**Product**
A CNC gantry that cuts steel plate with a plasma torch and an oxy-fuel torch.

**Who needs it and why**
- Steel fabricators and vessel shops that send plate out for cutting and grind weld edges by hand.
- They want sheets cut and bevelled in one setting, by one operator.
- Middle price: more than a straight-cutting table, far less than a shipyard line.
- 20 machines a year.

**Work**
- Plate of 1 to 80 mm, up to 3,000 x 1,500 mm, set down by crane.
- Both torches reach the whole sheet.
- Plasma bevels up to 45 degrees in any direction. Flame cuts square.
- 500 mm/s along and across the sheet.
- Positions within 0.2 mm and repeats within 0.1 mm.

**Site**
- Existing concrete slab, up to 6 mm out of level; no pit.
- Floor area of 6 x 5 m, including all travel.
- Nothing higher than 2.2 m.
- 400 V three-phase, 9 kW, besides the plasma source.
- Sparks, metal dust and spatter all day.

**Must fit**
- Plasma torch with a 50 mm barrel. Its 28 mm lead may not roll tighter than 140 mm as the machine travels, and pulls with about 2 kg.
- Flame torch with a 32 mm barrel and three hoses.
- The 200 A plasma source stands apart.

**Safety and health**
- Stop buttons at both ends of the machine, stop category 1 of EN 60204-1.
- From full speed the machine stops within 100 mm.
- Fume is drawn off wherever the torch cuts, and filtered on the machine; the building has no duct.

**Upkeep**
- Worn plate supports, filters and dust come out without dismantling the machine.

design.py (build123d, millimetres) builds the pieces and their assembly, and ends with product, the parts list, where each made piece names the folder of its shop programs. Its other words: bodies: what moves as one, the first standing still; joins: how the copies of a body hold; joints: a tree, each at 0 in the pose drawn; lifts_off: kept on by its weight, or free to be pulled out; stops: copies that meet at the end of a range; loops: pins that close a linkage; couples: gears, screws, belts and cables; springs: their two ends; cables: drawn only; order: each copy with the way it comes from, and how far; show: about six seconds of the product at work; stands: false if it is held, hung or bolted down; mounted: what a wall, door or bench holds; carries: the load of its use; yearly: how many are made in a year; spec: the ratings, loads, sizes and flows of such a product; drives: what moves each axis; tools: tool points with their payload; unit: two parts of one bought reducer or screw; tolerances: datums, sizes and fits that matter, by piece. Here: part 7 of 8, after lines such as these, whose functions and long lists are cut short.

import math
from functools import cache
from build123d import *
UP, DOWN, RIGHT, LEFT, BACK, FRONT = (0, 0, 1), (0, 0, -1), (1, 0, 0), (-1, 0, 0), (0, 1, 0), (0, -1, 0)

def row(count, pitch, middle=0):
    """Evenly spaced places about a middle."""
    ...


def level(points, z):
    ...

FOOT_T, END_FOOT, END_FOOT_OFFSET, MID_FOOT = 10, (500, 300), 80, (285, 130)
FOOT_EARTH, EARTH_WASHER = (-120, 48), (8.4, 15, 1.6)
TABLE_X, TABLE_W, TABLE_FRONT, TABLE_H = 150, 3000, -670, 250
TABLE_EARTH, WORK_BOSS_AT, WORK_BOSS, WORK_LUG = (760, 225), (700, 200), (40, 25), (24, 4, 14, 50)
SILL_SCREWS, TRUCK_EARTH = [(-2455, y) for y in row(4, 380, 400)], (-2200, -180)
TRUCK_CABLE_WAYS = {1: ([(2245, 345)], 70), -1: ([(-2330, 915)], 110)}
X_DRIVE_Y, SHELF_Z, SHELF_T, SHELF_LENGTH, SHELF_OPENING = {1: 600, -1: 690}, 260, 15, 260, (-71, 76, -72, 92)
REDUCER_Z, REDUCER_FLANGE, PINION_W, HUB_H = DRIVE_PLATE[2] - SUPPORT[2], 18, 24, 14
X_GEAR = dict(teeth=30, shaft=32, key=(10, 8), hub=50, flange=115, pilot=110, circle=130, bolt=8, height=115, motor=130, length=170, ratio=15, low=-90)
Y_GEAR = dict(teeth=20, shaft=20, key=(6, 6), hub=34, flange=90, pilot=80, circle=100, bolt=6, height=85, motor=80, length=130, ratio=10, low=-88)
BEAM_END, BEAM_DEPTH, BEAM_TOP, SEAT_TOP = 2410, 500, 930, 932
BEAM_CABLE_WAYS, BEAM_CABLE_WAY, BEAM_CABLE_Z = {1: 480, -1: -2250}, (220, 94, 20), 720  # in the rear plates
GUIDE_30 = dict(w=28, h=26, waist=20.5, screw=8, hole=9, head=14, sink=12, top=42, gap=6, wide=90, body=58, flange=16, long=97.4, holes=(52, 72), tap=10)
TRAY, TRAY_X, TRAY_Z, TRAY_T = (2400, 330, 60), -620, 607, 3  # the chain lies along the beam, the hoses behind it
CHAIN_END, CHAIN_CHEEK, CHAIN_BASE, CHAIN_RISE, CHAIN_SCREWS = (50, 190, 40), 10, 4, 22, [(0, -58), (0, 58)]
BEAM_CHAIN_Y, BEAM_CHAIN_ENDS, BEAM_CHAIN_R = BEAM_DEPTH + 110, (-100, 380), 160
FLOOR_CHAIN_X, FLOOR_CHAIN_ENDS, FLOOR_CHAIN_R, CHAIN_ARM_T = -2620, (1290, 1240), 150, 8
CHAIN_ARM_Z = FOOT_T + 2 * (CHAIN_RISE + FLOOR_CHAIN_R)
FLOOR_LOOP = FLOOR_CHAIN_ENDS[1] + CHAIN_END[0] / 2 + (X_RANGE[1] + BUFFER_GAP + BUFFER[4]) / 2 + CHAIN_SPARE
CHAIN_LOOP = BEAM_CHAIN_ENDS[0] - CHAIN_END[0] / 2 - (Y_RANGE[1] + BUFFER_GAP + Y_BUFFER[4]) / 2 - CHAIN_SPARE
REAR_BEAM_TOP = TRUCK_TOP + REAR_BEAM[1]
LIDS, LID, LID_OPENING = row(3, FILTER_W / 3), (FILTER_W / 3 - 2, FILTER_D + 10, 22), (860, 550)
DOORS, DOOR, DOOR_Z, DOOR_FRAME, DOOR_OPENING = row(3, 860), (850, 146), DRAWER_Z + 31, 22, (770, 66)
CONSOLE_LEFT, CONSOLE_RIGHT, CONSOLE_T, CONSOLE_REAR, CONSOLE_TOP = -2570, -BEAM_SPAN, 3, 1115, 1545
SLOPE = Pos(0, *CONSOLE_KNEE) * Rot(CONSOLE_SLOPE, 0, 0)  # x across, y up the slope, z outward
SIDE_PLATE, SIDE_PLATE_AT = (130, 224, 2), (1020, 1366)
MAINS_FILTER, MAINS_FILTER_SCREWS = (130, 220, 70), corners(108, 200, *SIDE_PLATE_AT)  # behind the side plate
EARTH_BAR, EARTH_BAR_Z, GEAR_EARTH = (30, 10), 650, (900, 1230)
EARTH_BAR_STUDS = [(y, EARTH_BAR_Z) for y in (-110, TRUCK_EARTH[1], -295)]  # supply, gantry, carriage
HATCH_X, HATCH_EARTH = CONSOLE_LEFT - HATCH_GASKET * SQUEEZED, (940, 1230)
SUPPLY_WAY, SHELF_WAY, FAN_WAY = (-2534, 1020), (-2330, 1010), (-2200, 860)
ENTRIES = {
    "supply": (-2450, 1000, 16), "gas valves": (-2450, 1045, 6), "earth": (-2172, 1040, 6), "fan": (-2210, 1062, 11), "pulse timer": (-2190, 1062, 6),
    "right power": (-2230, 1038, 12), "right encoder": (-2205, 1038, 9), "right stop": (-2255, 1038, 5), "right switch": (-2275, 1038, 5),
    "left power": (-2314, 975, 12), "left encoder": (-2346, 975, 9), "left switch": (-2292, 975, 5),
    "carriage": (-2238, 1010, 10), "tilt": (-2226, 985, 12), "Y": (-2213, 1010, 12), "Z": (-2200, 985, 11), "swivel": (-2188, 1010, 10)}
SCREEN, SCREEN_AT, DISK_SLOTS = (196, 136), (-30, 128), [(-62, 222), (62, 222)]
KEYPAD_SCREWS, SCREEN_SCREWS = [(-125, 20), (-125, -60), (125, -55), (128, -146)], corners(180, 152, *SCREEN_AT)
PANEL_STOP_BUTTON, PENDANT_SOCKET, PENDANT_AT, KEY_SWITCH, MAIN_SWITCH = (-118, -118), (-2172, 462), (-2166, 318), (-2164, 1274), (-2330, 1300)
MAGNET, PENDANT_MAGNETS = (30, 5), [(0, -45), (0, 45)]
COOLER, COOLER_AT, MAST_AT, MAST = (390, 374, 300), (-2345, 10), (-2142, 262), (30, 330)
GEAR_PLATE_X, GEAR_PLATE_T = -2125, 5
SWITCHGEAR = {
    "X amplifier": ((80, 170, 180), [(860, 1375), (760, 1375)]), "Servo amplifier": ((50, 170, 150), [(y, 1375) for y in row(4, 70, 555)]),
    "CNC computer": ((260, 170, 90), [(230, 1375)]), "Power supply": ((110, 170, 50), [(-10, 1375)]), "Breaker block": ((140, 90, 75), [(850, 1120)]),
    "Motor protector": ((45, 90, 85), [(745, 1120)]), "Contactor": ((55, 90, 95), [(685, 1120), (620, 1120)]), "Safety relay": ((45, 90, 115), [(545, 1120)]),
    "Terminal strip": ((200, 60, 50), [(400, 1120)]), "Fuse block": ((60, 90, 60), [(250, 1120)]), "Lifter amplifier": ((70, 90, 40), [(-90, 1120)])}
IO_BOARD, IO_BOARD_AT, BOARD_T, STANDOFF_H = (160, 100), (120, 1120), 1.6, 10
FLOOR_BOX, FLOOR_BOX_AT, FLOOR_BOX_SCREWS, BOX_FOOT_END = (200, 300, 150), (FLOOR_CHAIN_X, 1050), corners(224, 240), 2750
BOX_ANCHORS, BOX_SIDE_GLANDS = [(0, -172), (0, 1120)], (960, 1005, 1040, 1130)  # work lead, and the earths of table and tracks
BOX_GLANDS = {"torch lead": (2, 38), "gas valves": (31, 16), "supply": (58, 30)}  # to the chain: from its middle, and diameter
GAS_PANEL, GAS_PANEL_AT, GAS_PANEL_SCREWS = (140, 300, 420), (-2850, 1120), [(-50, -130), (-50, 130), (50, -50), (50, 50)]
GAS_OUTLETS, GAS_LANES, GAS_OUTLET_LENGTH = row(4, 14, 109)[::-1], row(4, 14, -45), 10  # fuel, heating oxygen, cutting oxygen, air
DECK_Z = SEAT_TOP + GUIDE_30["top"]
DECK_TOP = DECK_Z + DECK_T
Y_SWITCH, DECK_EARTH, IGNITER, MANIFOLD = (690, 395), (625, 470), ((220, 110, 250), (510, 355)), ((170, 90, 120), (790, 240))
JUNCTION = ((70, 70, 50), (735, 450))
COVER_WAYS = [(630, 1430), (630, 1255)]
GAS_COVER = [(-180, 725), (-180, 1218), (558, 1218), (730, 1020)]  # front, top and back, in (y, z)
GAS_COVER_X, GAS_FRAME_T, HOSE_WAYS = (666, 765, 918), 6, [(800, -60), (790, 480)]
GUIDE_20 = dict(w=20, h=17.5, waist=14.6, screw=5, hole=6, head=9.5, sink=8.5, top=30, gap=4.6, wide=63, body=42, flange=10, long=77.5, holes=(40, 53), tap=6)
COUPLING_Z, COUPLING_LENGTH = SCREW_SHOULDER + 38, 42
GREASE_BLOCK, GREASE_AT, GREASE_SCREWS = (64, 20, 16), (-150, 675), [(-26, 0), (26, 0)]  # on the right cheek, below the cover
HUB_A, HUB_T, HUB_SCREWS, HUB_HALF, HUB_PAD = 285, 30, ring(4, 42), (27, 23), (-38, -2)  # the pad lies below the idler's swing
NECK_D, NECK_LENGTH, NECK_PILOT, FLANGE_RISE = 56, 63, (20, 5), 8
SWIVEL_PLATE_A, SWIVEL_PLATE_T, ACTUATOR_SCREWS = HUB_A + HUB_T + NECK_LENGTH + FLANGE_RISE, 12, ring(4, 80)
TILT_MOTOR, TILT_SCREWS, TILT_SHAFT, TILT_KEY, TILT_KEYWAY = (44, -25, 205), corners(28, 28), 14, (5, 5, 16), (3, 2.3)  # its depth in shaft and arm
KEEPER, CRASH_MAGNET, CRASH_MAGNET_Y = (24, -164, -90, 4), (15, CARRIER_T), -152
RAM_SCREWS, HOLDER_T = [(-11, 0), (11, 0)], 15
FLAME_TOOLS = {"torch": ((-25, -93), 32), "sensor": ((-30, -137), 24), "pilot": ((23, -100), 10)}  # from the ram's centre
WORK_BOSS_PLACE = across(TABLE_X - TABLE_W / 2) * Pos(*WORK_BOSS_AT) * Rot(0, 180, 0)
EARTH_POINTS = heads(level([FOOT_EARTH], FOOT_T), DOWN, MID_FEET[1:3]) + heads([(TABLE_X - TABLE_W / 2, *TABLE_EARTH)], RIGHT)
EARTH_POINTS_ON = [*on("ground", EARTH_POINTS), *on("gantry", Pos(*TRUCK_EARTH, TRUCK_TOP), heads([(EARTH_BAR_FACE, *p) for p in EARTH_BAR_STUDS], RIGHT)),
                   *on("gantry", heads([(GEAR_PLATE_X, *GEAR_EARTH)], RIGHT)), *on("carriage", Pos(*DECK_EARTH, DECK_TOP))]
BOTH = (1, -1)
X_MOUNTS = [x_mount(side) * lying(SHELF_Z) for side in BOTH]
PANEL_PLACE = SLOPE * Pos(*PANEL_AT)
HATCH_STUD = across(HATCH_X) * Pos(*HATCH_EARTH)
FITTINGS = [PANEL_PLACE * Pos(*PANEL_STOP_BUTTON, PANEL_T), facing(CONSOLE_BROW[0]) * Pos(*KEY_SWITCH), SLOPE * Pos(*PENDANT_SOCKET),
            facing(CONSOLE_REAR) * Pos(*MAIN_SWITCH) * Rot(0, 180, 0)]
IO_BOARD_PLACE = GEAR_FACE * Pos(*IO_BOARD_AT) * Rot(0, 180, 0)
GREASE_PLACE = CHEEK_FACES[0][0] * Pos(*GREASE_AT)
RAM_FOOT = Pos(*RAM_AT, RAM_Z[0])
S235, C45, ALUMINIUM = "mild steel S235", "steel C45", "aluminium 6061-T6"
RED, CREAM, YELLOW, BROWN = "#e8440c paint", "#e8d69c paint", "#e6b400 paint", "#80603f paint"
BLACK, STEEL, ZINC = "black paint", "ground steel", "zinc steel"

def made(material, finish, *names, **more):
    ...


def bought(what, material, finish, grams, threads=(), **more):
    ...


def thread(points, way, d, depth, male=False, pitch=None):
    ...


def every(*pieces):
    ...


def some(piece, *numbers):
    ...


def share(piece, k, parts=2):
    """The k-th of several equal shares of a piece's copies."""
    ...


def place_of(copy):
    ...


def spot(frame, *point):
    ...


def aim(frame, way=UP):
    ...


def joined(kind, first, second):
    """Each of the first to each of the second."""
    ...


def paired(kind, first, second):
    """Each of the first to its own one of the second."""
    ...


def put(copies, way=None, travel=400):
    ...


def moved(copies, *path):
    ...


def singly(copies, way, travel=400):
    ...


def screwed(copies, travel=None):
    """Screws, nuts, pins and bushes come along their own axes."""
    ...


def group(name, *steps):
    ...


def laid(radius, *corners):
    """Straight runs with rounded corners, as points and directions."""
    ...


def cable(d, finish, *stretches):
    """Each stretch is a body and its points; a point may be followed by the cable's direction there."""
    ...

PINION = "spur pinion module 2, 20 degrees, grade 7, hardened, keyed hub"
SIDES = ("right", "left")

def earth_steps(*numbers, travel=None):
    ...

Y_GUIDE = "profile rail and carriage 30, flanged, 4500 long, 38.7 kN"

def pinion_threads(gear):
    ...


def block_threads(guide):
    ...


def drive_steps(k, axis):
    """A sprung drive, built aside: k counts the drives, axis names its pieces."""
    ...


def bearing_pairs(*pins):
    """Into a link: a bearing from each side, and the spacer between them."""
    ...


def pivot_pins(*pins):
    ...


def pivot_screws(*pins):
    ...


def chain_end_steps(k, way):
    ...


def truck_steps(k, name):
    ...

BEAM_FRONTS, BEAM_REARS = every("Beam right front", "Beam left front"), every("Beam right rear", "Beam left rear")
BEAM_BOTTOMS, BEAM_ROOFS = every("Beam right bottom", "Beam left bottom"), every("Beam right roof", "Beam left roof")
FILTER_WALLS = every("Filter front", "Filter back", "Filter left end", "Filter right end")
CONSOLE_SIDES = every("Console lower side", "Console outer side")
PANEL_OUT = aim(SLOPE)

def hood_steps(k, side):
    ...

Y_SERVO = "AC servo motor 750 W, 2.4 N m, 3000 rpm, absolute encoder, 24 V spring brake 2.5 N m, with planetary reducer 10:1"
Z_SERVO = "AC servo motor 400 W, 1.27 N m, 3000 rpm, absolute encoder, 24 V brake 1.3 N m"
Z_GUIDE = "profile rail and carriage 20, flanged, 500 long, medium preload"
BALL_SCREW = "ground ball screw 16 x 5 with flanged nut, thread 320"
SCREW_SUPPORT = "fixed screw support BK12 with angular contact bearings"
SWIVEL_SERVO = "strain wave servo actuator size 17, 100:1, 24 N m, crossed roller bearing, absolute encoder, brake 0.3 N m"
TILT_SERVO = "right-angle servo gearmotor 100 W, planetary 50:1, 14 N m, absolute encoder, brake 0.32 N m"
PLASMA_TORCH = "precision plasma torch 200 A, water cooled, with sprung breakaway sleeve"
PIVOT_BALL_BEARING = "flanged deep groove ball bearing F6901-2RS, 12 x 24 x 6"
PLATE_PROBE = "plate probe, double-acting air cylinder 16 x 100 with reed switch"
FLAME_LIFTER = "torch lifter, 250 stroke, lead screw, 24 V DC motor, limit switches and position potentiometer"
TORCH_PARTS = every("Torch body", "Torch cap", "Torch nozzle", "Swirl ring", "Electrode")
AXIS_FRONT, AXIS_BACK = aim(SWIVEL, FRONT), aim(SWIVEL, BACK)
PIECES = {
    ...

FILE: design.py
    "Pendant magnet": {"bought": f"MAGNET {MAGNET[0]}x{MAGNET[1]}"},
    "Roof cooler": bought("roof-mounted cabinet cooler 400 V 600 W", "steel", "#c4c4bc paint", 32000),
    **made(S235, YELLOW, "Box foot"),
    "Floor box": bought("floor junction box for mains, plasma current and earths", "steel", "grey paint", 5000),
    "Gas panel": bought("open gas panel: three regulators with gauges, three 24 V shut-off valves, air union", "steel", "grey paint", 9000),
    "Y guide block": bought(Y_GUIDE, "bearing steel", STEEL, 1090, block_threads(GUIDE_30)),
    **made(S235, CREAM, "Carriage deck", "Lifter apron", "Flame apron", "Carriage gusset", "Gas frame", "Laser nose"),
    **made(C45, "blackened steel", "Y drive plate"),
    "Y reducer": bought(Y_SERVO, "steel", "aluminium", 2200),
    "Y output shaft": bought(Y_SERVO, "steel", STEEL, 900),
    "Y motor stator": bought(Y_SERVO, "aluminium", BLACK, 2500),
    "Y motor rotor": bought(Y_SERVO, "steel", STEEL, 700),
    "Y key": bought("parallel key DIN 6885 A 6 x 6 x 32", C45, STEEL, 9),
    "Y pinion": bought(f"{PINION}, 20 teeth", C45, STEEL, 230, pinion_threads(Y_GEAR)),
    "Plate laser": bought("plate-locating laser, 24 V 1 W", "aluminium", BLACK, 350),
    "Arc igniter": bought("plasma ignition and gas valve box, 24 V, with a 5/2 valve for the plate probe", "steel", "grey paint", 9000),
    "Gas manifold": bought("oxy-fuel manifold with three 24 V solenoids, flashback arrestors, and pilot valve with spark unit", "brass", "brass", 5500),
    "Junction box": bought("junction box with terminals, 24 ways, 24 V", "PC", "grey plastic", 180),
    **made("FR4", "green", "Contact board"),
    "Z guide rail": bought(Z_GUIDE, "bearing steel", STEEL, 1105),
    "Z guide block": bought(Z_GUIDE, "bearing steel", STEEL, 400, block_threads(GUIDE_20)),
    **made(ALUMINIUM, BLACK, "Slide riser", "Slide plate", "Nut bracket", "Z motor plate", "Slide cheek", "Left slide cheek", "Swivel plate", "Swivel hub",
           "Slide front", "Slide top", "Swivel neck", "Top link", "Lower link", "Torch plate", "Torch clamp", "Bracket top"),
    **made("aluminium 7075-T6", BLACK, "Swivel arm"),
    **made(S235, BLACK, "Bracket guard"),
    "Slide grommet": bought("rubber grommet for an 18 mm hole, 18 x 13, 3 mm panel", "rubber", "black rubber", 1.6, flexible=True),
    **made(C45, "blackened steel", "Drive upright", "Idler upright"),
    **made("alloy steel 42CrMo4", STEEL, "Pivot pin"),
    **made("free-cutting steel 11SMnPb30", "blackened steel", "Pivot spacer"),
    **made(S235, ZINC, "Frame keeper"),
    **made(ALUMINIUM, "aluminium", "Flame holder"),
    "Ball screw": bought(BALL_SCREW, "bearing steel", STEEL, 520, thread([(0, 0, 36)], DOWN, 12, 14, True, 1)),
    "Ball nut": bought(BALL_SCREW, "bearing steel", STEEL, 190),
    "Screw bearing": bought(SCREW_SUPPORT, "steel", "blackened steel", 330),
    "Screw bearing rings": bought(SCREW_SUPPORT, "bearing steel", STEEL, 45),
    "Screw lock nut": bought("bearing lock nut M12 x 1", "steel", "blackened steel", 12, thread([(0, 0, 0)], UP, 12, 8, pitch=1)),
    "Coupling": bought("bellows coupling 10 to 14, 4 N m", "aluminium", "aluminium", 55,
                       thread([(0, -15, 6.5)], BACK, 4, 10) + thread([(0, -15, COUPLING_LENGTH - 6.5)], BACK, 4, 8)),
    "Z motor stator": bought(Z_SERVO, "aluminium", BLACK, 1300),
    "Z motor rotor": bought(Z_SERVO, "steel", STEEL, 400),
    "Swivel actuator": bought(SWIVEL_SERVO, "aluminium", BLACK, 1100, thread(level(ACTUATOR_SCREWS, 0), DOWN, 5, 10)),
    "Swivel flange": bought(SWIVEL_SERVO, "steel", "blackened steel", 450,
                            thread(level(HUB_SCREWS, SWIVEL_PLATE_T + FLANGE_RISE), DOWN, 5, 12)),
    "Tilt motor": bought(TILT_SERVO, "aluminium", BLACK, 1250, thread(level(TILT_SCREWS, 0), UP, 4, 10)),
    "Tilt shaft": bought(TILT_SERVO, "steel", STEEL, 130),
    "Tilt key": bought("parallel key DIN 6885 A 5 x 5 x 16", C45, STEEL, 3),
    "Cable clip": bought("rubber-lined cable clamp 12, one hole", "steel", ZINC, 7),
    "Pivot inner ring": bought(PIVOT_BALL_BEARING, "bearing steel", STEEL, 4),
    "Pivot outer ring": bought(PIVOT_BALL_BEARING, "bearing steel", STEEL, 8),
    "Pivot washer": bought("large washer M6, ISO 7093", "steel", ZINC, 2.8),
    "Grease block": bought("grease manifold with three nipples M6 and 4 mm lines", "aluminium", "aluminium", 65),
    "Frame magnet": {"bought": f"MAGNET {CRASH_MAGNET[0]}x{CRASH_MAGNET[1]}"},
    "Torch body": bought(PLASMA_TORCH, "stainless steel", "stainless steel", 1300),
    "Torch cap": bought(PLASMA_TORCH, "brass", "brass", 120),
    "Torch nozzle": bought(PLASMA_TORCH, "copper", "copper", 45),
    "Swirl ring": bought(PLASMA_TORCH, "ceramic", "white", 15),
    "Electrode": bought(PLASMA_TORCH, "copper", "copper", 25),
    "Plate probe": bought(PLATE_PROBE, "aluminium", "aluminium", 190),
    "Probe rod": bought(PLATE_PROBE, "stainless steel", "stainless steel", 45),
    "Contact sensor": bought("accelerometer in a sealed housing, 12 V", "aluminium", BLACK, 90),
    **made("phenolic laminate", "#8f988c plastic", "Frame carrier"),
    **made("brass C260", "#7a5230 brass", "Crash frame", "Crash post"),
    "Flame lifter": bought(FLAME_LIFTER, "aluminium", "aluminium", 5650),
    "Flame ram": bought(FLAME_LIFTER, "aluminium", "aluminium", 1600, thread(level(RAM_SCREWS, 0), UP, 6, 14)),
    "Flame torch": bought("oxy-fuel machine torch 32, three hoses, with nozzle", "brass", "brass", 1700),
    "Flame sensor": bought("capacitive height probe, 24 V", "aluminium", "white plastic", 120),
    "Pilot burner": bought("pilot burner with spark electrode", "brass", "brass", 110),
    **made(S235, CREAM, "Lifter cover", "Lifter cover side", "Lifter hatch side", "Lifter hatch", "Lifter cover back", "Lead stub", "Boom bar", "Boom strut",
           "Boom cross bar", "Gas cover", "Gas cover side", "Gas cover cheek"),
    "Lead hanger": bought("spring balancer 1 to 2 kg, cord 500, with lead ring and M6 stud", "steel", "blackened steel", 260, thread([(0, 0, 10)], DOWN, 6, 10, True)),
    "Grommet": bought("rubber grommet for a 55 mm hole, 55 x 48, 2 mm panel", "rubber", "black rubber", 7, flexible=True),
    "Slot brush": bought("brush sealing strip 68 x 520", "PA6", "black plastic", 120),
}

JOINS = [
    *[join for k in (0, 1) for *saddles, last in [share("Saddle", k)]
      for join in joined("weld", saddles, share("Bearer", k)) + joined("weld", last, share("Run-out bearer", k))],
    *joined("weld", ["Bearer brace-1", "Bearer cap-1"], "Bearer-1"), *joined("weld", some("Bearer cap", 2, 3), "Bearer-2"),
    *paired("weld", "Run-out bearer", some("Bearer cap", 1, 3)),
    *paired("weld", "Buffer block", ["Bearer-1", "Run-out bearer-1", "Bearer-2", "Run-out bearer-2"]),
    *paired("weld", "Striker", every("Right inner wall", "Left inner wall")),
    *joined("weld", "Work boss", "Table left wall"),
    *joined("weld", "Table floor-1", ["Table floor-2", "Table left wall-1"]), *joined("weld", "Table floor-2", "Table right wall"),
    *joined("weld", "Table long wall", every("Table floor", "Table left wall", "Table right wall", "Slat comb")), *paired("weld", "Slat comb", "Table floor"),
    *joined("rests", "Slat", "Slat comb"), *joined("rests", "Work plate", every("Slat")[1:11]),
    *[join for k, side in enumerate(("Right", "Left")) for walls in [every(f"{side} inner wall", f"{side} outer wall")] for join in [
        *joined("weld", walls, every(f"{side} truck top", f"{side} end plate", f"{side} bulkhead", f"{side} drive shelf")),
        *joined("weld", f"{side} truck top", every(f"{side} end plate", f"{side} bulkhead")),
        *paired("weld", share("Wheel cheek", k), every(f"{side} bulkhead")[:2])]],
    *paired("weld", "Wheel cheek", ["Right bulkhead-3", "Right end plate-1", *every("Left end plate")]), *paired("weld", "Roller block", "Left end plate"),
    *joined("weld", "Chain arm", "Left outer wall"),
    *paired("press", share("Bearing outer ring", 0), "Wheel"), *paired("press", share("Bearing outer ring", 1), "Wheel"),
    *paired("press", "Guide shaft", every("Shaft support")[1::2]), *paired("press", every("Guide bush")[:8], "X drive plate"),
    *paired("weld", "Limit cam", ["Bearer-1", "Bearer-1", "Bearer-2", "Run-out bearer-2"]),
    *paired("weld", "Y limit cam", BEAM_ROOFS[::-1]),
    *joined("weld", "Tray nut", "Chain tray"), *paired("snap", "Beam grommet", BEAM_REARS),
    # the welded beam is straightened and stress relieved; its feet are then milled, and its seats ground, tapped and reamed for the datum pins in one setting
    *paired("press", "Datum pin", "Guide seat"),
    *[[*pair, "weld"] for pair in (BEAM_FRONTS, BEAM_REARS, BEAM_BOTTOMS, BEAM_ROOFS)],
    *[join for plates in (BEAM_BOTTOMS, BEAM_ROOFS, "Beam foot", "Beam end") for walls in (BEAM_FRONTS, BEAM_REARS) for join in paired("weld", plates, walls)],
    *paired("weld", "Beam foot", BEAM_BOTTOMS), *paired("weld", "Beam end", "Beam foot"), *paired("weld", "Beam lug", "Beam end"),
    *paired("weld", "Diaphragm", BEAM_BOTTOMS[::-1]), *paired("weld", "Diaphragm", BEAM_REARS[::-1]),
    *joined("weld", every("Diaphragm")[:5], "Beam left front"), *joined("weld", every("Diaphragm")[5:], "Beam right front"),
    *joined("weld", "Guide seat", BEAM_ROOFS), *joined("weld", "Chain tray", BEAM_REARS), *joined("weld", "Rear beam cap", "Rear beam"),
    # the dowels are a drive fit, m6 in holes that are reamed through both plates once the beam is square
    *paired("press", "Beam dowel", every("Right truck top", "Left truck top")),
    *paired("weld", "Hood plate", "Hood wall"), *paired("weld", "Hood plate", "Hood mouth"), *paired("weld", share("Duct collar", 0), "Hood wall"),
    *paired("weld", "Hood arm", "Hood wall"), *paired("weld", "Arm cap", "Hood arm"), *paired("weld", "Hood post", "Hood arm"),
    *paired("weld", "Hood post", "Post plate"),
    *paired("weld", "Duct hanger", "Fume duct"), *paired("clamp", "Sleeve hose", share("Duct collar", 0)), *paired("clamp", "Sleeve hose", "Fume duct"),
    *paired("clamp", every("Right riser hose", "Left riser hose"), "Fume duct"),
    *paired("clamp", every("Right riser hose", "Left riser hose"), share("Duct collar", 1)),
    *paired("clamp", some("Hose clip", 1, 2, 4, 5), "Sleeve hose"),
    *paired("clamp", some("Hose clip", 3, 7, 6, 8), every("Right riser hose", "Left riser hose")),
    *joined("weld", "Filter bearer", "Rear beam"), *paired("weld", "Stand leg", every("Filter bearer")[4:]),
    *joined("weld", every("Stand leg", "Stand arch", "Fan scroll", "Fan post", "Fan tongue"), "Stand top"),
    *paired("weld", some("Stand leg", 1, 3, 2, 4), "Stand arch"),
    *joined("weld", "Outlet neck", every("Fan cover", "Outlet branch")), *joined("weld", "Outlet branch-1", "Outlet branch-2"),
    *joined("weld", "Inlet flange", "Fan inlet"),
    *joined("weld", every("Fan inlet", "Fan duct roof", "Duct flange"), "Fan duct"),
    *joined("weld", FILTER_WALLS, every("Filter floor", "Tube sheet", "Filter rim")), *joined("weld", FILTER_WALLS[:2], FILTER_WALLS[2:]),
    *joined("weld", share("Duct collar", 1) + every("Inlet pipe", "Drawer runner"), "Filter floor"),
    *joined("weld", "Spark baffle", every("Filter back", "Tube sheet")), *paired("weld", "Spark baffle", FILTER_WALLS[:1:-1]),
    *joined("weld", every("Filter rib")[:6], "Filter front"), *joined("weld", "Filter rib-7", "Filter right end"),
    *joined("weld", every("Back rib", "Air boss", "Door frame"), "Filter back"), *paired("weld", "Tank pad", some("Back rib", 1, 6)),
    *paired("weld", "Filter lug", FILTER_WALLS[:1:-1]),
    *joined("weld", "Filter right end", "Regulator stud"), *paired("weld", every("Lid handle")[:6], "Filter lid"),
    *paired("weld", every("Lid handle")[6:], "Dust door"), *paired("weld", "Dust drawer", "Dust door"), *paired("weld", "Drawer end", "Dust drawer"),
    # the latches draw each lid down onto its gasket
    *paired("rests", "Filter lid", "Lid gasket"), *joined("glue", "Lid gasket", "Filter rim"), *joined("glue", "Door gasket", "Filter back"),
    *joined("glue", "Duct gasket", "Filter left end"),
    *joined("press", "Console outer side", "Hatch nut"), *joined("press", "Console roof", "Cooler nut"), *joined("weld", "Console front", "Panel nut"),
    *joined("weld", "Console hatch", "Hatch stud"), *joined("glue", "Hatch gasket", "Console outer side"),
    *joined("weld", "Side seam strip", every("Console lower side", "Console upper side")), *joined("weld", "Brow seam strip", "Console brow"),
    *joined("weld", "Console shelf", every("Console front", "Console back")),
    *joined("snap", "Shelf grommet", "Console shelf"), *joined("snap", "Sill grommet", "Console sill"),
    *joined("weld", CONSOLE_SIDES, every("Console front", "Console back", "Console shelf")),
    *joined("weld", "Console sill", every("Console outer side", "Console back")),
    *joined("weld", every("Console upper side", "Console outer side"), every("Console brow", "Console roof")),
    *joined("weld", "Console upper side", "Console back"),
    *joined("weld", "Console roof", every("Console brow", "Console back", "Gear plate", "Mast")), *joined("weld", "Gear plate", "Console shelf"),
    *joined("snap", "Mast grommet", "Console roof"), *joined("snap", "Console grommet", "Console back"),
    *joined("glue", "Pendant magnet", "Pendant"), *joined("magnet", "Pendant magnet", "Console front"),
    *joined("weld", "Carriage deck", every("Lifter apron", "Flame apron", "Carriage gusset", "Gas frame")), *joined("weld", "Carriage gusset", "Lifter apron"),
    *joined("weld", "Laser nose", "Gas frame"), *joined("press", every("Guide bush")[8:], "Y drive plate"),
    *joined("snap", "Grommet-1", "Lifter cover"), *joined("snap", some("Grommet", 2, 3), "Lifter cover back"),
    *joined("snap", some("Grommet", 4, 5), "Gas cover"),
    *[join for k in (0, 1) for join in paired("press", share("Pivot outer ring", k), ["Swivel arm-1", *2 * ["Top link-1"], *3 * ["Lower link-1"]])],
    *joined("press", some("Pivot pin", 1, 6), "Idler upright"), *joined("press", some("Pivot pin", 2, 5), "Torch plate"),
    *joined("press", some("Pivot pin", 3, 4), "Drive upright"),
    # arm and hub are reamed together once the tip is set on the swivel axis, and so are the cheeks and the swivel plate
    *joined("press", "Arm dowel", "Swivel hub"), *joined("press", "Cheek dowel", "Swivel plate"),
    *joined("clamp", every("Torch clamp", "Bracket top"), "Torch body"), *joined("solder", "Crash post", "Crash frame"),
    *joined("glue", "Frame magnet", "Frame carrier"), *paired("magnet", "Frame magnet", "Frame keeper"),
    *joined("weld", "Lifter cover", every("Lifter cover side", "Lifter hatch side", "Lifter cover back", "Lead stub", "Boom bar", "Boom strut")),
    *joined("weld", every("Lifter cover side", "Lifter hatch side"), "Lifter cover back"), *joined("weld", "Lifter hatch nut", "Lifter hatch side"),
    *paired("weld", "Boom strut", "Boom bar"), *joined("weld", "Boom cross bar", "Boom bar"),
    *joined("weld", "Gas cover", every("Gas cover side", "Gas cover cheek")),
]

ORDER = [
    *put(every("End foot", "Mid foot", "Box foot")), *put(every("Floor box", "Gas panel"), UP), *screwed("Floor box screw, thread lock", 180),
    *sum(chain_end_steps(1, UP), []), *put("Anchor bolt", UP, 40), *screwed("Levelling stud"), *screwed("Stud lock nut", 100),
    *screwed("Lower levelling nut", 80),
    *[step for k, side in enumerate(SIDES) for step in [
        *group(f"{side} track", put(share("Bearer", k)), put(("Bearer brace-1", "Bearer cap-2")[k], FRONT), put(f"Bearer cap-{2 * k + 1}", BACK),
               put(share("Run-out bearer", k), BACK), put(share("Saddle", k), DOWN), put(share("Limit cam", k), UP), put(share("Buffer block", k), UP),
               put(share("Running rail", k), UP), screwed(share("Buffer", k), 60),
               screwed(share("Rail screw, thread lock", k), 140), put(share("X rack", k), UP), screwed(share("X rack screw", k))),
        *put(f"@{side} track", UP)]],
    *screwed("Upper levelling nut", 120),
    *group("table", put("Table floor-1"), put("Table floor-2", UP), put("Table long wall", UP), put(every("Table left wall", "Table right wall"), UP),
           put("Slat comb", UP), screwed("Drain cock"), screwed("Work boss")),
    *put("@table", UP), *earth_steps(1, 2, 3), *screwed("Work lug"), *screwed("Work lead washer"), *screwed("Work lead screw"),
    *put("Slat", UP), *put("Work plate", UP),
    *put("Rail stop", UP), *screwed("Rail stop screw"),
    *truck_steps(0, "right"), *truck_steps(1, "left"),
    *group("beam", put(BEAM_BOTTOMS[0]), put(BEAM_BOTTOMS[1], UP), put("Beam foot", UP), put("Diaphragm", UP), singly(BEAM_FRONTS, FRONT),
           singly(BEAM_REARS, BACK), put("Beam end", UP), singly(BEAM_ROOFS, UP), put("Guide seat", UP), put("Beam lug", UP), put("Chain tray", BACK),
           screwed("Tray nut"), put("Y limit cam", UP), *chain_end_steps(3, UP), screwed("Beam grommet")),
    *put("@beam", UP, 800), *screwed("Beam dowel", 420), *screwed("Beam bolt, thread lock", 420),
    *[step for copy in every("Wiper") for step in put(copy, aim(place_of(copy)), 30)], *screwed("Wiper screw"),
    *screwed("Datum pin"), *put("Y guide rail", UP), *screwed("Y guide screw"), *put("Y rack", UP), *screwed("Y rack screw"),
    *put("Y stop", UP), *screwed("Y stop screw"), *screwed("Y buffer", 60),
    *hood_steps(0, "right"), *hood_steps(1, "left"),
    *group("rear frame", put("Rear beam"), put("Rear beam cap", UP), put("Filter bearer", UP), put("Stand leg", UP), put("Stand arch", UP),
           put("Stand top", UP), put("Fan scroll", UP), put("Fan post", UP), put("Fan tongue", UP)),
    *put("@rear frame", UP, 900), *screwed("Rear beam screw, thread lock", 240),
    *moved(every("Fan motor", "Fan motor rotor"), (0, 0, -64), (0, 200, 0), (0, 0, -60), (0, 500, 0)), *moved("Fan motor screw", (0, 0, -340), (0, 600, 0)),
    *moved("Fan key", (0, 10, 0), (0, 0, 200)), *put("Impeller", UP), *put("Fan washer", UP), *screwed("Impeller screw, thread lock", 200),
    *group("filter", put("Filter floor"), put(share("Duct collar", 1), DOWN), put(every("Inlet pipe", "Drawer runner"), UP), put(FILTER_WALLS[:2], UP),
           put(FILTER_WALLS[2:], UP), put("Spark baffle", UP, 800), put("Tube sheet", UP), put("Filter rim", UP),
           put(every("Filter rib", "Back rib"), UP, 800), put("Filter lug", UP),
           screwed(every("Regulator stud", "Door frame", "Air boss", "Tank pad")), put("Lid gasket", UP), screwed("Door gasket"),
           put("Duct gasket", LEFT)),
    *put("@filter", UP, 900), *screwed("Filter washer", 60), *screwed("Filter screw, thread lock", 60),
    *put("Filter cartridge", UP, 800), *screwed("Cartridge screw, thread lock", 200), *moved("Blow nozzle", (0, -60, 0), (0, 0, 200)),
    *group("fan duct", put("Inlet flange"), put("Fan inlet", UP), put("Fan duct", UP), put("Fan duct roof", UP), put("Duct flange", RIGHT)),
    *group("fan top", put("Fan cover"), put("Outlet neck", UP), put("Outlet branch-1", aim(place_of("Outlet branch-1"))),
           put("Outlet branch-2", aim(place_of("Outlet branch-2"))), put("@fan duct", RIGHT),
           *[moved(share("Inlet screw, thread lock", k), (0, 0, 14), (0, 300 * side, 0)) for k, side in enumerate(BOTH)]),
    *put("@fan top", UP),
    *moved(every("Fan cover screw, thread lock")[::2], (0, 0, 40), (0, -300, 0)), *moved(every("Fan cover screw, thread lock")[1::2], (0, 0, 40), (0, 300, 0)),
    *[step for k in range(len(LIDS)) for step in [*group(f"lid {k + 1}", put(share("Filter lid", k, 3)), put(some("Lid handle", 2 * k + 1, 2 * k + 2), UP)),
                                                  *put(f"@lid {k + 1}", UP)]],
    *put(share("Lid latch", 0), FRONT, 100), *put(share("Lid latch", 1), BACK, 100), *screwed("Latch screw, thread lock"),
    *[step for n in range(1, len(DOORS) + 1) for step in [
        *group(f"drawer {n}", put(f"Dust drawer-{n}"), put(f"Drawer end-{n}", FRONT), put(f"Dust door-{n}", BACK), put(f"Lid handle-{n + 6}", BACK)),
        *put(f"@drawer {n}", BACK, 700)]],
    *screwed("Door screw"), *put("Header tank", BACK), *screwed("Tank screw, thread lock"),
    *put("Air regulator", RIGHT), *screwed("Regulator nut"), *screwed("Air elbow"),
    {"put": every("Right riser hose", "Left riser hose"), "in_place": "threaded"}, {"put": every("Hose clip"), "in_place": "opened"},
    *group("panel", put("Operator panel"), put("Keypad", aim(SLOPE, DOWN), 60), put("Screen", aim(SLOPE, DOWN), 60), screwed("Keypad screw"),
           screwed("Stop button-1", 80), screwed("Ring nut-1", 80)),
    *group("earth bar", put("Earth bar"), earth_steps(5, 6, 7)),
    *group("pendant", put("Pendant"), put("Pendant magnet", aim(SLOPE, DOWN), 20)),
    *[step for side, nut in (("front", "Panel nut"), ("outer side", "Hatch nut"), ("roof", "Cooler nut"))
      for step in group(f"console {side}", put(f"Console {side}"), screwed(nut))],
    *group("console", put("Console lower side"), put("@console front", LEFT, 600), put("Console back", LEFT, 600), put("Console shelf", LEFT, 600),
           put("@console outer side", LEFT), put("Console sill", DOWN), put("Sill grommet", DOWN, 300), put("Shelf grommet", UP, 600),
           put("Console upper side", RIGHT), put("Console brow", FRONT), singly(every("Side seam strip", "Brow seam strip"), UP), put("Gear plate", UP, 600),
           put("@console roof", UP), put("Mast", UP), put("@earth bar", DOWN, 400), screwed("Earth bar screw"), earth_steps(8, travel=600),
           moved("Mains filter", (-100, 0, 0), (0, -60, 0), (-500, 0, 0)), put("Side plate", RIGHT), screwed("Mains filter screw"),
           put(every(*SWITCHGEAR), LEFT, 600), screwed("Switchgear screw, nylon patch", 600),
           screwed(every("Board standoff")[:-4], 600), put("IO board", LEFT, 600), screwed(every("Board screw")[:-4], 600),
           *[screwed(piece, 80) for piece in ("Key switch", "Pendant socket", "Main switch")],
           *[moved(f"Ring nut-{n}", Vector(aim(place_of(f"Ring nut-{n}"))) * 160, (-500, 0, 0)) for n in (2, 3, 4)], put("@panel", PANEL_OUT, 200),
           screwed("Panel screw"), put("@pendant", PANEL_OUT, 100), put("Roof cooler", UP), screwed("Cooler screw, thread lock", 340), put("Mast grommet", UP),
           put("Beacon", UP), screwed("Beacon set screw"), screwed("Console grommet")),
    *put("@console", UP, 1300), *moved("Sill screw, thread lock", (0, 0, 70), (-250, 0, 0)), *screwed("Console screw, thread lock"),
    *group("hatch", put("Console hatch"), screwed("Hatch stud"), screwed("Hatch earth nut")),
    *put("Hatch gasket", LEFT), *put("@hatch", LEFT), *screwed("Hatch screw"),
    *screwed("Stop button-2", 80),
    *drive_steps(2, "Y"),
    *group("lift screw", put(every("Ball screw", "Ball nut")), put("Nut bracket", DOWN, 200), screwed("Ball nut screw"),
           put(every("Screw bearing", "Screw bearing rings"), UP, 80), screwed("Screw lock nut"), put("Coupling", UP, 40)),
    *group("torch plate", put("Torch plate"), pivot_pins(2, 5)),
    *group("torch holder", put(every("Plate probe", "Probe rod")), put("Torch clamp", DOWN, 60), put("@torch plate", LEFT, 60), screwed(every("Clamp screw")[2:]),
           put("Contact sensor", LEFT, 60), screwed("Sensor screw"), put("Bracket top", UP, 60), screwed("Bracket screw"),
           put(TORCH_PARTS, UP), screwed(every("Clamp screw")[:2])),
    *group("tilt drive", put("Drive upright"), pivot_pins(3, 4), put(every("Tilt motor", "Tilt shaft"), RIGHT, 80), screwed("Tilt motor screw"),
           screwed("Tilt key", 10)),
    *group("idler", put("Idler upright"), pivot_pins(1, 6)),
    *group("top link", put("Top link"), bearing_pairs(2, 3)),
    *group("lower link", put("Lower link"), bearing_pairs(4, 5, 6)),
    *group("linkage", put("Swivel arm"), bearing_pairs(1), put("@tilt drive", RIGHT, 100), screwed("Tilt set screw", 60), put("@idler", RIGHT, 100),
           put("@top link", LEFT, 60), put("@lower link", LEFT, 60), put("@torch holder", RIGHT, 200), pivot_screws(1, 2, 3, 4, 5, 6),
           put("Bracket guard", FRONT, 80), screwed("Guard screw, thread lock")),
    *group("crash frame", put("Crash frame"), put("Crash post", UP), screwed("Lower frame nut", 40), screwed(share("Frame washer", 0)),
           put("Frame carrier", UP), screwed(share("Frame washer", 1)), screwed("Upper frame nut", 40), put("Frame magnet", UP, 20)),
    *group("swivel drive", put("Swivel plate"), put(every("Swivel actuator", "Swivel flange"), AXIS_BACK, 60), screwed("Actuator screw")),
    *group("slide front", put("Slide front"), screwed("Slide grommet")),
    *group("carriage", put("Carriage deck"), put(every("Lifter apron", "Flame apron"), FRONT), put("Carriage gusset", UP), put("Gas frame", RIGHT),
           put("Laser nose", DOWN), put("Plate laser", LEFT, 600), screwed("Laser screw, thread lock", 600), put(every("Flame lifter", "Flame ram"), FRONT),
           screwed("Lifter screw"), put("@Y drive", DOWN, 450), screwed(share("Support screw", 2, 3)), put("Home switch-3", UP, 120), screwed("Switch nut-3"),
           earth_steps(9), *chain_end_steps(4, DOWN), put(every("Arc igniter", "Gas manifold", "Junction box"), UP), screwed("Deck screw, nylon patch", 300),
           screwed(every("Board standoff")[-4:]), put("Contact board", UP), screwed(every("Board screw")[-4:]), put("Z guide rail", FRONT),
           screwed("Z guide screw"), screwed("Z stop screw"), put(every("Z guide block")[::2], DOWN), put(every("Z guide block")[1::2], UP),
           put("@lift screw", FRONT), screwed("Screw bearing screw"), put("Z motor plate", UP), screwed("Z motor plate screw"),
           put(every("Z motor stator", "Z motor rotor"), UP), screwed("Z motor screw", 200), screwed("Coupling set screw"), put("Slide riser", FRONT),
           put("Slide plate", FRONT), screwed("Z block screw"), screwed("Nut bracket screw"), put("Cable clip", FRONT), screwed("Cable clip screw"),
           put(every("Slide cheek", "Left slide cheek"), FRONT), screwed(some("Cheek screw", 1, 2, 5, 6)), put("Grease block", RIGHT, 40),
           screwed("Grease block screw"), put("Frame keeper", DOWN, 40), screwed("Carrier screw")),
    *put(every("Y guide block")[::2], RIGHT, 1950), *put(every("Y guide block")[1::2], RIGHT, 1550),
    *put("@carriage", UP, 700), *screwed("Y block screw", 500),
    *put("@swivel drive", FRONT), *screwed(some("Cheek screw", 3, 4, 7, 8)), *screwed("Cheek dowel"),
    *put("Slide top", FRONT), *put("@slide front", FRONT), *screwed("Slide screw, thread lock"),
    *put("Swivel neck", AXIS_FRONT, 80), *put("Swivel hub", AXIS_FRONT, 60), *screwed("Hub screw"),
    *put("@linkage", LEFT, 250), *screwed("Arm screw"), *screwed("Arm dowel"),
    *moved("@crash frame", (0, 0, -60), (900, 0, 0)),
    *put("Flame holder", DOWN, 100), *screwed("Ram screw"), *put(every("Flame sensor", "Pilot burner"), UP), *put("Flame torch", UP),
    *screwed("Holder set screw"),
    *group("hatch side", put("Lifter hatch side"), screwed("Lifter hatch nut")),
    *group("lifter cover", put("Lifter cover"), put("Lifter cover back", BACK), put("@hatch side", LEFT), put("Lifter cover side", RIGHT),
           put(every("Lead stub", "Boom bar"), FRONT), put("Boom strut", FRONT), put("Boom cross bar", UP), put("Lead hanger", DOWN, 40),
           put("Slot brush", FRONT), screwed("Brush screw"), screwed("Brush nut"), screwed(some("Grommet", 1, 2, 3))),
    *put("@lifter cover", UP, 800), *screwed("Cover screw, thread lock", 20), *put("Lifter hatch", LEFT), *screwed("Lifter hatch screw, thread lock"),
    *group("gas cover", put("Gas cover"), put("Gas cover side", RIGHT), put("Gas cover cheek", LEFT), screwed(some("Grommet", 4, 5))),
    *put("@gas cover", UP, 700), *screwed("Gas cover screw, thread lock"),
]

# Cable ways: by the floor chain up into the console, through the beam, and by the chain behind it to the carriage
# Gases and the torch lead stay outside console and beam: they run in the open, over the rear beam and along the tray
# The ties that hold the cables to the chains' combs, and each motor cable's earth core, are not drawn
ORANGE, GREEN, EARTH = "orange rubber", "#2a9a50 rubber", "green-yellow rubber"
GREY, DARK, BLUE, HOSE_RED = "grey rubber", "black rubber", "#28409a rubber", "#d04a20 rubber"
CHAIN_Z, FLOOR_Z, FLOOR_TOP = TRAY_Z + TRAY_T + CHAIN_RISE, FOOT_T + CHAIN_RISE, CHAIN_ARM_Z - CHAIN_RISE
DUCT_X, UNDER_GEAR, TAIL_X, TAIL_Z = -2370, 1062, 535, 1142
GLANDS = {name: (FLOOR_CHAIN_X + x, FLOOR_BOX_AT[1] + FLOOR_BOX[1] / 2 + 20, FLOOR_Z) for name, (x, _) in BOX_GLANDS.items()}
X_PLUG_Z, Y_PLUG_Z = (shelf + REDUCER_Z + gear["height"] + gear["length"] - 22 for shelf, gear in ((SHELF_Z, X_GEAR), (DECK_Z, Y_GEAR)))
PLUG_TOP = STANDOFF_H + BOARD_T + 8
JUNCTION_TOP = (*JUNCTION[1], DECK_TOP + JUNCTION[0][2])
FLAME_AT = {tool: Vector(spot(RAM_FOOT, *point, 0)) for tool, (point, _) in FLAME_TOOLS.items()}
TRUCK_STUD, *BAR_STUDS, GEAR_STUD, DECK_STUD = [spot(place, 0, 0, EARTH_WASHER[2] + 8) for _, place in EARTH_POINTS_ON[len(EARTH_POINTS):]]
FILTER_IN, FILTER_LOW = CONSOLE_RIGHT - MAINS_FILTER[2], SIDE_PLATE_AT[1] - MAINS_FILTER[1] / 2


def bend(d):
    return 3.3 * d


def plug(name, k=0, upper=False, aside=0):
    """A plug on the face of a unit on the gear plate."""
    (_, h, depth), places = SWITCHGEAR[name]
    return (GEAR_PLATE_X - depth, places[k][0] + aside, places[k][1] + (0.3 if upper else -0.3) * h)


def io_plug(x, upper):
    return tuple(spot(IO_BOARD_PLACE, x, (IO_BOARD[1] / 2 - 9) * (1 if upper else -1), PLUG_TOP))


def wire(d, finish, body, *corners):
    return cable(d, finish, (body, *laid(bend(d), *corners)))


def jumper(d, finish, start, end):
    """Between two plugs on the gear plate."""
    x = min(start[0], end[0], -2305 if max(start[2], end[2]) > 1250 else -2240) - bend(d) - 5
    return wire(d, finish, "gantry", start, (x, *start[1:]), (x, *end[1:]), end)


def down_from(start, entry, z):
    """From a plug, under the switchgear and down through the shelf."""
    x, y, _ = ENTRIES[entry]
    drop = [(DUCT_X, start[1], UNDER_GEAR)] if start[2] > UNDER_GEAR + 100 else []
    return [start, (DUCT_X, *start[1:]), *drop, (x, y, UNDER_GEAR), (x, y, z)]


def over_the_floor(d, finish, y, *corners):
    """From a gland in the floor box's side."""
    return wire(d, finish, "ground", (FLOOR_BOX_AT[0] + FLOOR_BOX[0] / 2 + 20, y, 25), *corners)


def floor_loop(d, *corners):
    """The ground's stretch of the floor chain, up to the middle of its bend."""
    x = corners[-1][0]
    return ("ground", *laid(bend(d), *corners, (x, FLOOR_LOOP, FLOOR_Z)), ((x, FLOOR_LOOP + FLOOR_CHAIN_R, FLOOR_Z + FLOOR_CHAIN_R), UP))


def to_console(name, finish, y, *corners):
    """From the floor box, by the chain, and up through the sill and the shelf."""
    (x, _, _), (entry_x, entry_y, d) = GLANDS[name], ENTRIES[name]
    return cable(d, finish, floor_loop(d, GLANDS[name]),
                 ("gantry", *laid(bend(d), (x, FLOOR_LOOP, FLOOR_TOP), (x, y + 170, FLOOR_TOP), (SUPPLY_WAY[0], y, FLOOR_TOP), (SUPPLY_WAY[0], y, 780),
                                  (entry_x, entry_y, 920), (entry_x, entry_y, corners[0][2]), *corners)))


def from_panel(k, d):
    """A hose's stretch on the ground, from the gas panel."""
    y = GAS_PANEL_AT[1] + GAS_OUTLETS[k]
    return floor_loop(d, (GAS_PANEL_AT[0] + GAS_PANEL[0] / 2 + GAS_OUTLET_LENGTH, y, FLOOR_Z), (FLOOR_CHAIN_X + GAS_LANES[k], y, FLOOR_Z))


def up_behind(x, y, z):
    """From the floor chain's bend, and up behind the console."""
    return [(x, FLOOR_LOOP, FLOOR_TOP), (x, y, FLOOR_TOP), (x, y, z)]

def chain_bands(aside, d=30):
    """A side band of each cable chain, from end link to end link; the links are drawn as one strand."""
    x, y, half = FLOOR_CHAIN_X + aside, BEAM_CHAIN_Y + aside, CHAIN_END[0] / 2
    return [cable(d, "black plastic", floor_loop(d, (x, FLOOR_CHAIN_ENDS[0] + half, FLOOR_Z)),
                  ("gantry", ((x, FLOOR_LOOP, FLOOR_TOP), FRONT), ((x, FLOOR_CHAIN_ENDS[1] + half, FLOOR_TOP), FRONT))),
            cable(d, "black plastic", ("gantry", *[((x, y, CHAIN_Z), LEFT) for x in (BEAM_CHAIN_ENDS[0] - half, CHAIN_LOOP)],
                                       ((CHAIN_LOOP - BEAM_CHAIN_R, y, CHAIN_Z + BEAM_CHAIN_R), UP)),
                  ("carriage", *[((x, y, DECK_Z - CHAIN_RISE), RIGHT) for x in (CHAIN_LOOP, BEAM_CHAIN_ENDS[1] - half)]))]


def by_chain(d, finish, y, before, corners, onward, *after):
    """By the beam's chain, then up through the deck's tail."""
    top = CHAIN_Z + 2 * BEAM_CHAIN_R
    return cable(d, finish, *before,
                 ("gantry", *laid(bend(d), *corners, (0, y, CHAIN_Z), (CHAIN_LOOP, y, CHAIN_Z)), ((CHAIN_LOOP - BEAM_CHAIN_R, y, CHAIN_Z + BEAM_CHAIN_R), UP)),
                 ("carriage", *laid(bend(d), (CHAIN_LOOP, y, top), (onward[0][0], y, top), (onward[0][0], y, onward[0][2]), *onward)), *after)


def lane_of(entry):
    return ENTRIES[entry][0] - BEAM_CABLE_WAYS[-1]


def to_carriage(d, finish, lane, corners, onward, *after):
    """Through the beam and the chain, so far to the left of their middle."""
    into, out, y = BEAM_CABLE_WAYS[-1] + lane, BEAM_CABLE_WAYS[1] - lane, BEAM_CHAIN_Y - lane
    beam = [(into, BEAM_DEPTH / 2 + lane, BEAM_CABLE_Z), (out, BEAM_DEPTH / 2 + lane, BEAM_CABLE_Z), (out, y, BEAM_CABLE_Z), (250, y, BEAM_CABLE_Z)]
    return by_chain(d, finish, y, [], [*corners, *beam], onward, *after)


def from_gear(entry, finish, start, onward, *after):
    return to_carriage(ENTRIES[entry][2], finish, lane_of(entry), down_from(start, entry, BEAM_CABLE_Z), onward, *after)


def gas_hose(k, finish, d=11):
    step, z = 14 * k, REAR_BEAM_TOP + d / 2 + 1
    rise, over, outer, y, x = 1200 - step, -1960 - step, 745 + step, BEAM_CHAIN_Y + 62 - step, 860 - 20 * k
    return by_chain(d, finish, y, [from_panel(k, d)],
                    [*up_behind(FLOOR_CHAIN_X + GAS_LANES[k], rise, z), (over, rise, z), (over, 1090, z), (over, outer, 680), (-1700, outer, CHAIN_Z - 16),
                     (400 + step, outer, CHAIN_Z - 16), (400 + step, y, CHAIN_Z - 16)],
                    [(575, y, 1040), (x, y, 1040), (x, MANIFOLD[1][1] + MANIFOLD[0][1] / 2, 1040)])


def torch_lead(d=28):
    z, outer, y = REAR_BEAM_TOP + d / 2 + 1, 805, BEAM_CHAIN_Y + 9
    return by_chain(d, GREY, y, [floor_loop(d, GLANDS["torch lead"])],
                    [*up_behind(GLANDS["torch lead"][0], 1145, z), (-2020, 1145, z), (-2020, outer, z), (-1890, outer, z), (-1640, outer, CHAIN_Z),
                     (470, outer, CHAIN_Z), (470, y, CHAIN_Z)], [(TAIL_X, IGNITER[1][1] + IGNITER[0][1] / 2, TAIL_Z)])


def over_the_back(x, y, dz):
    """From the deck's tail up behind the lifter cover, and in at its top hole."""
    way_x, way_z = COVER_WAYS[0]
    return [(x, y, 1120), (way_x, y, 1230), (way_x, y, way_z + dz), (way_x, 380, way_z + dz)]


def along_beam(entry, start):
    """From a plug, through the beam to its right end."""
    y, z = TRUCK_CABLE_WAYS[1][0][0][1] - 45 + lane_of(entry) / 2, BEAM_CABLE_Z - 32
    return [*down_from(start, entry, z), (ENTRIES[entry][0], y, z), (2130, y, z)]


def to_right_truck(entry, finish, start, dx, dy, *corners):
    (x, y), way = TRUCK_CABLE_WAYS[1][0][0], along_beam(entry, start)
    return wire(ENTRIES[entry][2], finish, "gantry", *way, (x + dx, y + dy, way[-1][2]), (x + dx, y + dy, corners[0][2]), *corners)


def to_left_truck(entry, finish, start, *corners):
    (x, _, d), y = ENTRIES[entry], TRUCK_CABLE_WAYS[-1][0][0][1]
    return wire(d, finish, "gantry", *down_from(start, entry, 860), (x, y, 760), (x, y, corners[0][2]), *corners)


def grease_line(k, *corners):
    x, y, z = spot(GREASE_PLACE, 14 * (1 - k), GREASE_BLOCK[1] / 2, GREASE_BLOCK[2] / 2)
    return wire(4, "white plastic", "slide", (x, y, z), (x, y, corners[0][2]), *corners)


def to_panel(d, point, depth, end, y, finish=GREY):
    """From the back of a device in the console's front to a plug."""
    start, behind = (spot(point, 0, 0, -depth - k) for k in (0, bend(d) + 12))
    z = max(behind[2] + 2.5 * bend(d), 1230) if behind[2] < 1240 else behind[2] + 60
    return wire(d, finish, "gantry", start, behind, (behind[0], -270 if behind[2] < 1000 else y, z), (DUCT_X, end[1], z), (DUCT_X, *end[1:]), end)


def flame_hose(d, finish, k, dx, dy, *down):
    """From the manifold, up through the gas cover, and over in an arch that gives the lifter its slack."""
    x, y = HOSE_WAYS[0]
    start, top = (MANIFOLD[1][0] + 25 * k, MANIFOLD[1][1] - MANIFOLD[0][1] / 2, DECK_TOP + 30), GAS_COVER[1][1]
    return cable(d, finish, ("carriage", *laid(bend(d), start, (start[0], 120, start[2]), (x + dx, y + dy, 1090), (x + dx, y + dy, top + 115)),
                             ((x - 25 + dx, y - 68 + dy, 1428 + dx), (-0.5, -0.87, 0))),
                             ("flame slide", ((730 + dx, -203 + dy, 1320), (-0.1, -0.1, -1)), *down))


def along_lead(dx, dy):
    """The torch lead's bow from the hanger down to the torch."""
    return [((525 + dx, -672 + dy, 1240), (-0.35, 0, -0.9)), ((445 + dx, -610 + dy, 1020), (-0.1, 0.35, -1))]


# Rails. 400 V three-phase, 25 A: floor box, main switch, mains filter, breakers. From there 16 A through the drive contactor to the six amplifiers,
# 6 A to the cooler and the supply, and the motor protector, set to 6 A, through the fan contactor to the fan motor. 24 V, 15 A from the supply through
# the fuse block: 4 A computer, 2 A safety relay, 6 A lifter, 4 A brakes, 3 A IO board, 3 A carriage. 5 V: the IO board's regulator. 12 V: the contact
# board's regulator. No servo motor draws on the 24 V but for its brake: computer 60, screen 10, lifter 120, six brakes 70, IO board 46, valves and
# relays 40 make 346 W. The plasma source, 200 A, stands apart.
#   right and left X motor, 14 A peak    X amplifiers 1 and 2       orange power cable 4 x 2.5 mm2 with brake pair, and green encoder cable each
#   Y, Z, swivel and tilt motor, 8 A     servo amplifiers 1 to 4    one cable each: 4 x 1 mm2, encoder pair, and brake pair
#   each motor's spring brake            its amplifier's brake output; it closes without current
#   flame lifter, its limits and height probe    lifter amplifier   control cable, junction box, branch cables
#   lifter amplifier's commands, arc voltage     CNC computer       a signal cable each, the arc voltage by the terminal strip
#   fan motor, 6 A                       contactor 2                4 x 1.5 mm2
#   stop buttons on the panel and the right truck, key switch       safety relay, stop category 1. At once: the amplifiers ramp down into their braking
#                                                                   resistors (X from 500 mm/s in 0.19 s and 47 mm), and the lifter amplifier, the gas
#                                                                   panel's valves and the IO board, with the arc, lose their 24 V. After 0.5 s:
#                                                                   contactor 1 and safe torque off drop, and the brakes close. If the mains fail, the
#                                                                   brakes alone stop X: 2 x 8 N m x 15 / 30 mm = 8 kN
#   limit and home switches, probe, breakaway, contact board, arc good        IO board inputs
#   igniter, gas solenoids, pilot, probe valve, laser, pulse timer, beacon, contactor 2     IO board outputs
#   screen, keypad and pendant           CNC computer
# Earth: from the mains filter to the earth bar, truck and carriage, and to the gear plate, which is welded into the cabinet; on to hatch and panel
CABLES = [
    *[band for aside in row(2, CHAIN_END[1] - CHAIN_CHEEK) for band in chain_bands(aside)],
    # supply
    to_console("supply", DARK, 985, (-2450, 1000, MAIN_SWITCH[1] - 200), (MAIN_SWITCH[0], 1000, MAIN_SWITCH[1] - 120), (MAIN_SWITCH[0], 1000, MAIN_SWITCH[1]),
               (MAIN_SWITCH[0], CONSOLE_REAR - 40, MAIN_SWITCH[1])),
    wire(12, DARK, "gantry", (MAIN_SWITCH[0], CONSOLE_REAR - 25, MAIN_SWITCH[1] + 10), (MAIN_SWITCH[0], CONSOLE_REAR - 25, 1440), (FILTER_IN, 1060, 1440)),
    wire(12, DARK, "gantry", (FILTER_IN, 985, 1360), (-2260, 985, 1360), (-2260, 900, 1147), plug("Breaker block", upper=True, aside=50)),
    wire(6, EARTH, "gantry", *[(CONSOLE_RIGHT - 35, 1040, z) for z in (FILTER_LOW, 1170)], *[(*ENTRIES["earth"][:2], z) for z in (1100, 975)], (-2280, 800, 975),
         (-2280, EARTH_BAR_STUDS[0][0], 975), (-2280, *EARTH_BAR_STUDS[0]), BAR_STUDS[0]),  # the supply's earth core
    wire(6, EARTH, "gantry", (CONSOLE_RIGHT - 55, 980, FILTER_LOW), (CONSOLE_RIGHT - 55, 980, GEAR_EARTH[1]), Vector(GEAR_STUD) + Vector(3, 6.5, 0)),
    wire(6, EARTH, "gantry", GEAR_STUD, (-2200, *GEAR_EARTH), (-2400, 920, 1150), (-2520, *HATCH_EARTH), spot(HATCH_STUD, 0, 0, 12)),
    to_panel(4, PANEL_PLACE * Pos(*KEYPAD_SCREWS[0]), 10, tuple(GEAR_STUD), -250, EARTH),
    wire(6, EARTH, "gantry", BAR_STUDS[1], (*TRUCK_EARTH, EARTH_BAR_Z), TRUCK_STUD),
    to_carriage(6, EARTH, 71, [BAR_STUDS[2], (-2300, *EARTH_BAR_STUDS[2]), (-2300, -200, EARTH_BAR_Z), (-2300, -200, 975), (-2300, 790, 975),
                               (BEAM_CABLE_WAYS[-1] + 71, 790, BEAM_CABLE_Z)], [(550, DECK_EARTH[1], 1035), (*DECK_EARTH, 1035), DECK_STUD]),
    over_the_floor(14, DARK, BOX_SIDE_GLANDS[0], (-2000, BOX_SIDE_GLANDS[0], 25), (-1700, WORK_BOSS_AT[0], 25),
                   *[spot(WORK_BOSS_PLACE, 0, drop, WORK_BOSS[1] + WORK_LUG[2] / 2 - 1)
                     for drop in (25 - WORK_BOSS_AT[1], -WORK_LUG[3])]),  # work lead
    over_the_floor(6, EARTH, BOX_SIDE_GLANDS[1], (-1980, BOX_SIDE_GLANDS[1], 25), (-1680, TABLE_EARTH[0], 25),
                   *[(TABLE_X - TABLE_W / 2 - 8, TABLE_EARTH[0], z) for z in (25, TABLE_EARTH[1] - 6)]),
    *[over_the_floor(6, EARTH, y, *way, spot(stud, *at, 6)) for y, stud, at, way in (
        (1040, EARTH_POINTS[1], (6.5, 0), [(-2160, 1040, 25), (-2130, 1082, 16)]),
        (1130, EARTH_POINTS[0], (0, 6.5), [(-2420, 1130, 25), (-2400, 1400, 4), (2020, 1400, 4), (2085, 1260, 16)]))],  # the tracks' earth
    *[jumper(8, DARK, plug("Breaker block", aside=aside), end)
      for aside, end in ((-20, plug("Contactor")), (0, plug("Motor protector")), (20, plug("Power supply", upper=True)))],
    jumper(8, DARK, plug("Motor protector", upper=True), plug("Contactor", 1)),
    *[jumper(8, DARK, plug("Contactor", upper=True), plug(name, k, True)) for name in ("X amplifier", "Servo amplifier")
      for k in range(len(SWITCHGEAR[name][1]))],
    wire(8, DARK, "gantry", plug("Breaker block", upper=True), (DUCT_X - 30, 850, 1147), (DUCT_X - 30, 850, 1490), (COOLER_AT[0], COOLER_AT[1] + 90, 1490),
         (COOLER_AT[0], COOLER_AT[1] + 90, CONSOLE_TOP + 40)),
    # 24 V and signals in the console
    jumper(8, BLUE, plug("Power supply"), plug("Fuse block", upper=True)), jumper(8, BLUE, plug("Fuse block"), plug("Terminal strip", aside=-60)),
    *[jumper(5, BLUE, plug("Terminal strip", upper=True, aside=aside), end) for aside, end in ((-70, plug("CNC computer", aside=-90)), (20, plug("Safety relay")))],
    *[jumper(5, BLUE, plug("Terminal strip", upper=True, aside=50), plug(name, k, aside=-18)) for name in ("X amplifier", "Servo amplifier")
      for k in range(len(SWITCHGEAR[name][1]))],  # for the brakes
    jumper(6, BLUE, plug("Safety relay", aside=-14), plug("Lifter amplifier", upper=True)),
    to_console("gas valves", GREY, 1045, (DUCT_X - 40, 560, 1093), (-2300, 560, 1093), plug("Safety relay", aside=15)),
    wire(6, GREY, "ground", (FLOOR_BOX_AT[0] - FLOOR_BOX[0] / 2 - 20, FLOOR_BOX_AT[1], FOOT_T + FLOOR_BOX[2] - 30),
         (GAS_PANEL_AT[0] + 23, FLOOR_BOX_AT[1], FOOT_T + FLOOR_BOX[2] - 30)),
    jumper(5, BLUE, plug("Safety relay", aside=-7), spot(IO_BOARD_PLACE, -72, 0, PLUG_TOP)),
    *[jumper(4, GREY, plug("Safety relay", upper=True), plug(name, k, True, -14)) for name in ("X amplifier", "Servo amplifier")
      for k in range(len(SWITCHGEAR[name][1]))],
    *[jumper(5, GREY, plug("CNC computer", upper=True, aside=20 * n - 60), plug(name, k, True, 14)) for n, (name, k) in
      enumerate([("X amplifier", 0), ("X amplifier", 1), *[("Servo amplifier", k) for k in range(4)]])],
    jumper(3, GREY, plug("CNC computer", aside=-30), spot(IO_BOARD_PLACE, 52, 0, PLUG_TOP)),  # ribbon
    jumper(5, GREY, plug("Safety relay", upper=True), plug("Contactor", upper=True, aside=14)),
    jumper(5, GREY, io_plug(-50, False), plug("Contactor", 1, aside=14)),
    jumper(6, GREY, io_plug(30, False), plug("Terminal strip", aside=-20)), jumper(6, GREY, io_plug(37, True), plug("Terminal strip", aside=10)),
    jumper(6, GREY, io_plug(-34, False), plug("Terminal strip", aside=-40)), jumper(6, GREY, io_plug(-26, True), plug("Terminal strip", aside=-5)),
    jumper(6, GREY, plug("Lifter amplifier"), plug("Terminal strip", aside=35)),
    jumper(5, GREY, plug("CNC computer", upper=True, aside=-90), plug("Lifter amplifier", upper=True, aside=20)),
    jumper(5, GREY, plug("Terminal strip", upper=True, aside=-25), plug("CNC computer", aside=70)),  # arc voltage
    to_panel(6, PANEL_PLACE * Pos(*SCREEN_AT), 25, plug("CNC computer", aside=-60), -250),
    to_panel(5, PANEL_PLACE * Pos(0, -100), 6, plug("CNC computer", aside=10), -250),
    to_panel(5, FITTINGS[0], 47, plug("Safety relay", upper=True, aside=-6), -250),
    to_panel(5, FITTINGS[1], 40, plug("Safety relay", upper=True, aside=6), -230),
    to_panel(5, FITTINGS[2], 40, plug("CNC computer", aside=40), -240),
    cable(4, DARK, ("gantry", (spot(FITTINGS[2], 0, 0, 28), PANEL_OUT), (spot(FITTINGS[2], 3, -20, 48), aim(SLOPE, FRONT)),
                    (spot(SLOPE * Pos(*PENDANT_AT), 0, 80, 25), aim(SLOPE, FRONT)))),
    wire(5, GREY, "gantry", io_plug(50, False), (DUCT_X, *io_plug(50, False)[1:]), (DUCT_X, MAST_AT[1], 1500), (*MAST_AT, 1500),
         (*MAST_AT, CONSOLE_TOP + MAST[1])),
    # trucks
    *[to_right_truck(entry, finish, plug("X amplifier", aside=aside), dx, 0, (2365 - aside, 345, z), (2365 - aside, X_DRIVE_Y[1] + 160, z),
                     *[(X_MOUNTS[0].position.X + dx, X_DRIVE_Y[1] + y, X_PLUG_Z) for y in (160, 81)])
      for entry, finish, aside, dx, z in (("right power", ORANGE, 12, 16, 340), ("right encoder", GREEN, -12, -16, 365))],
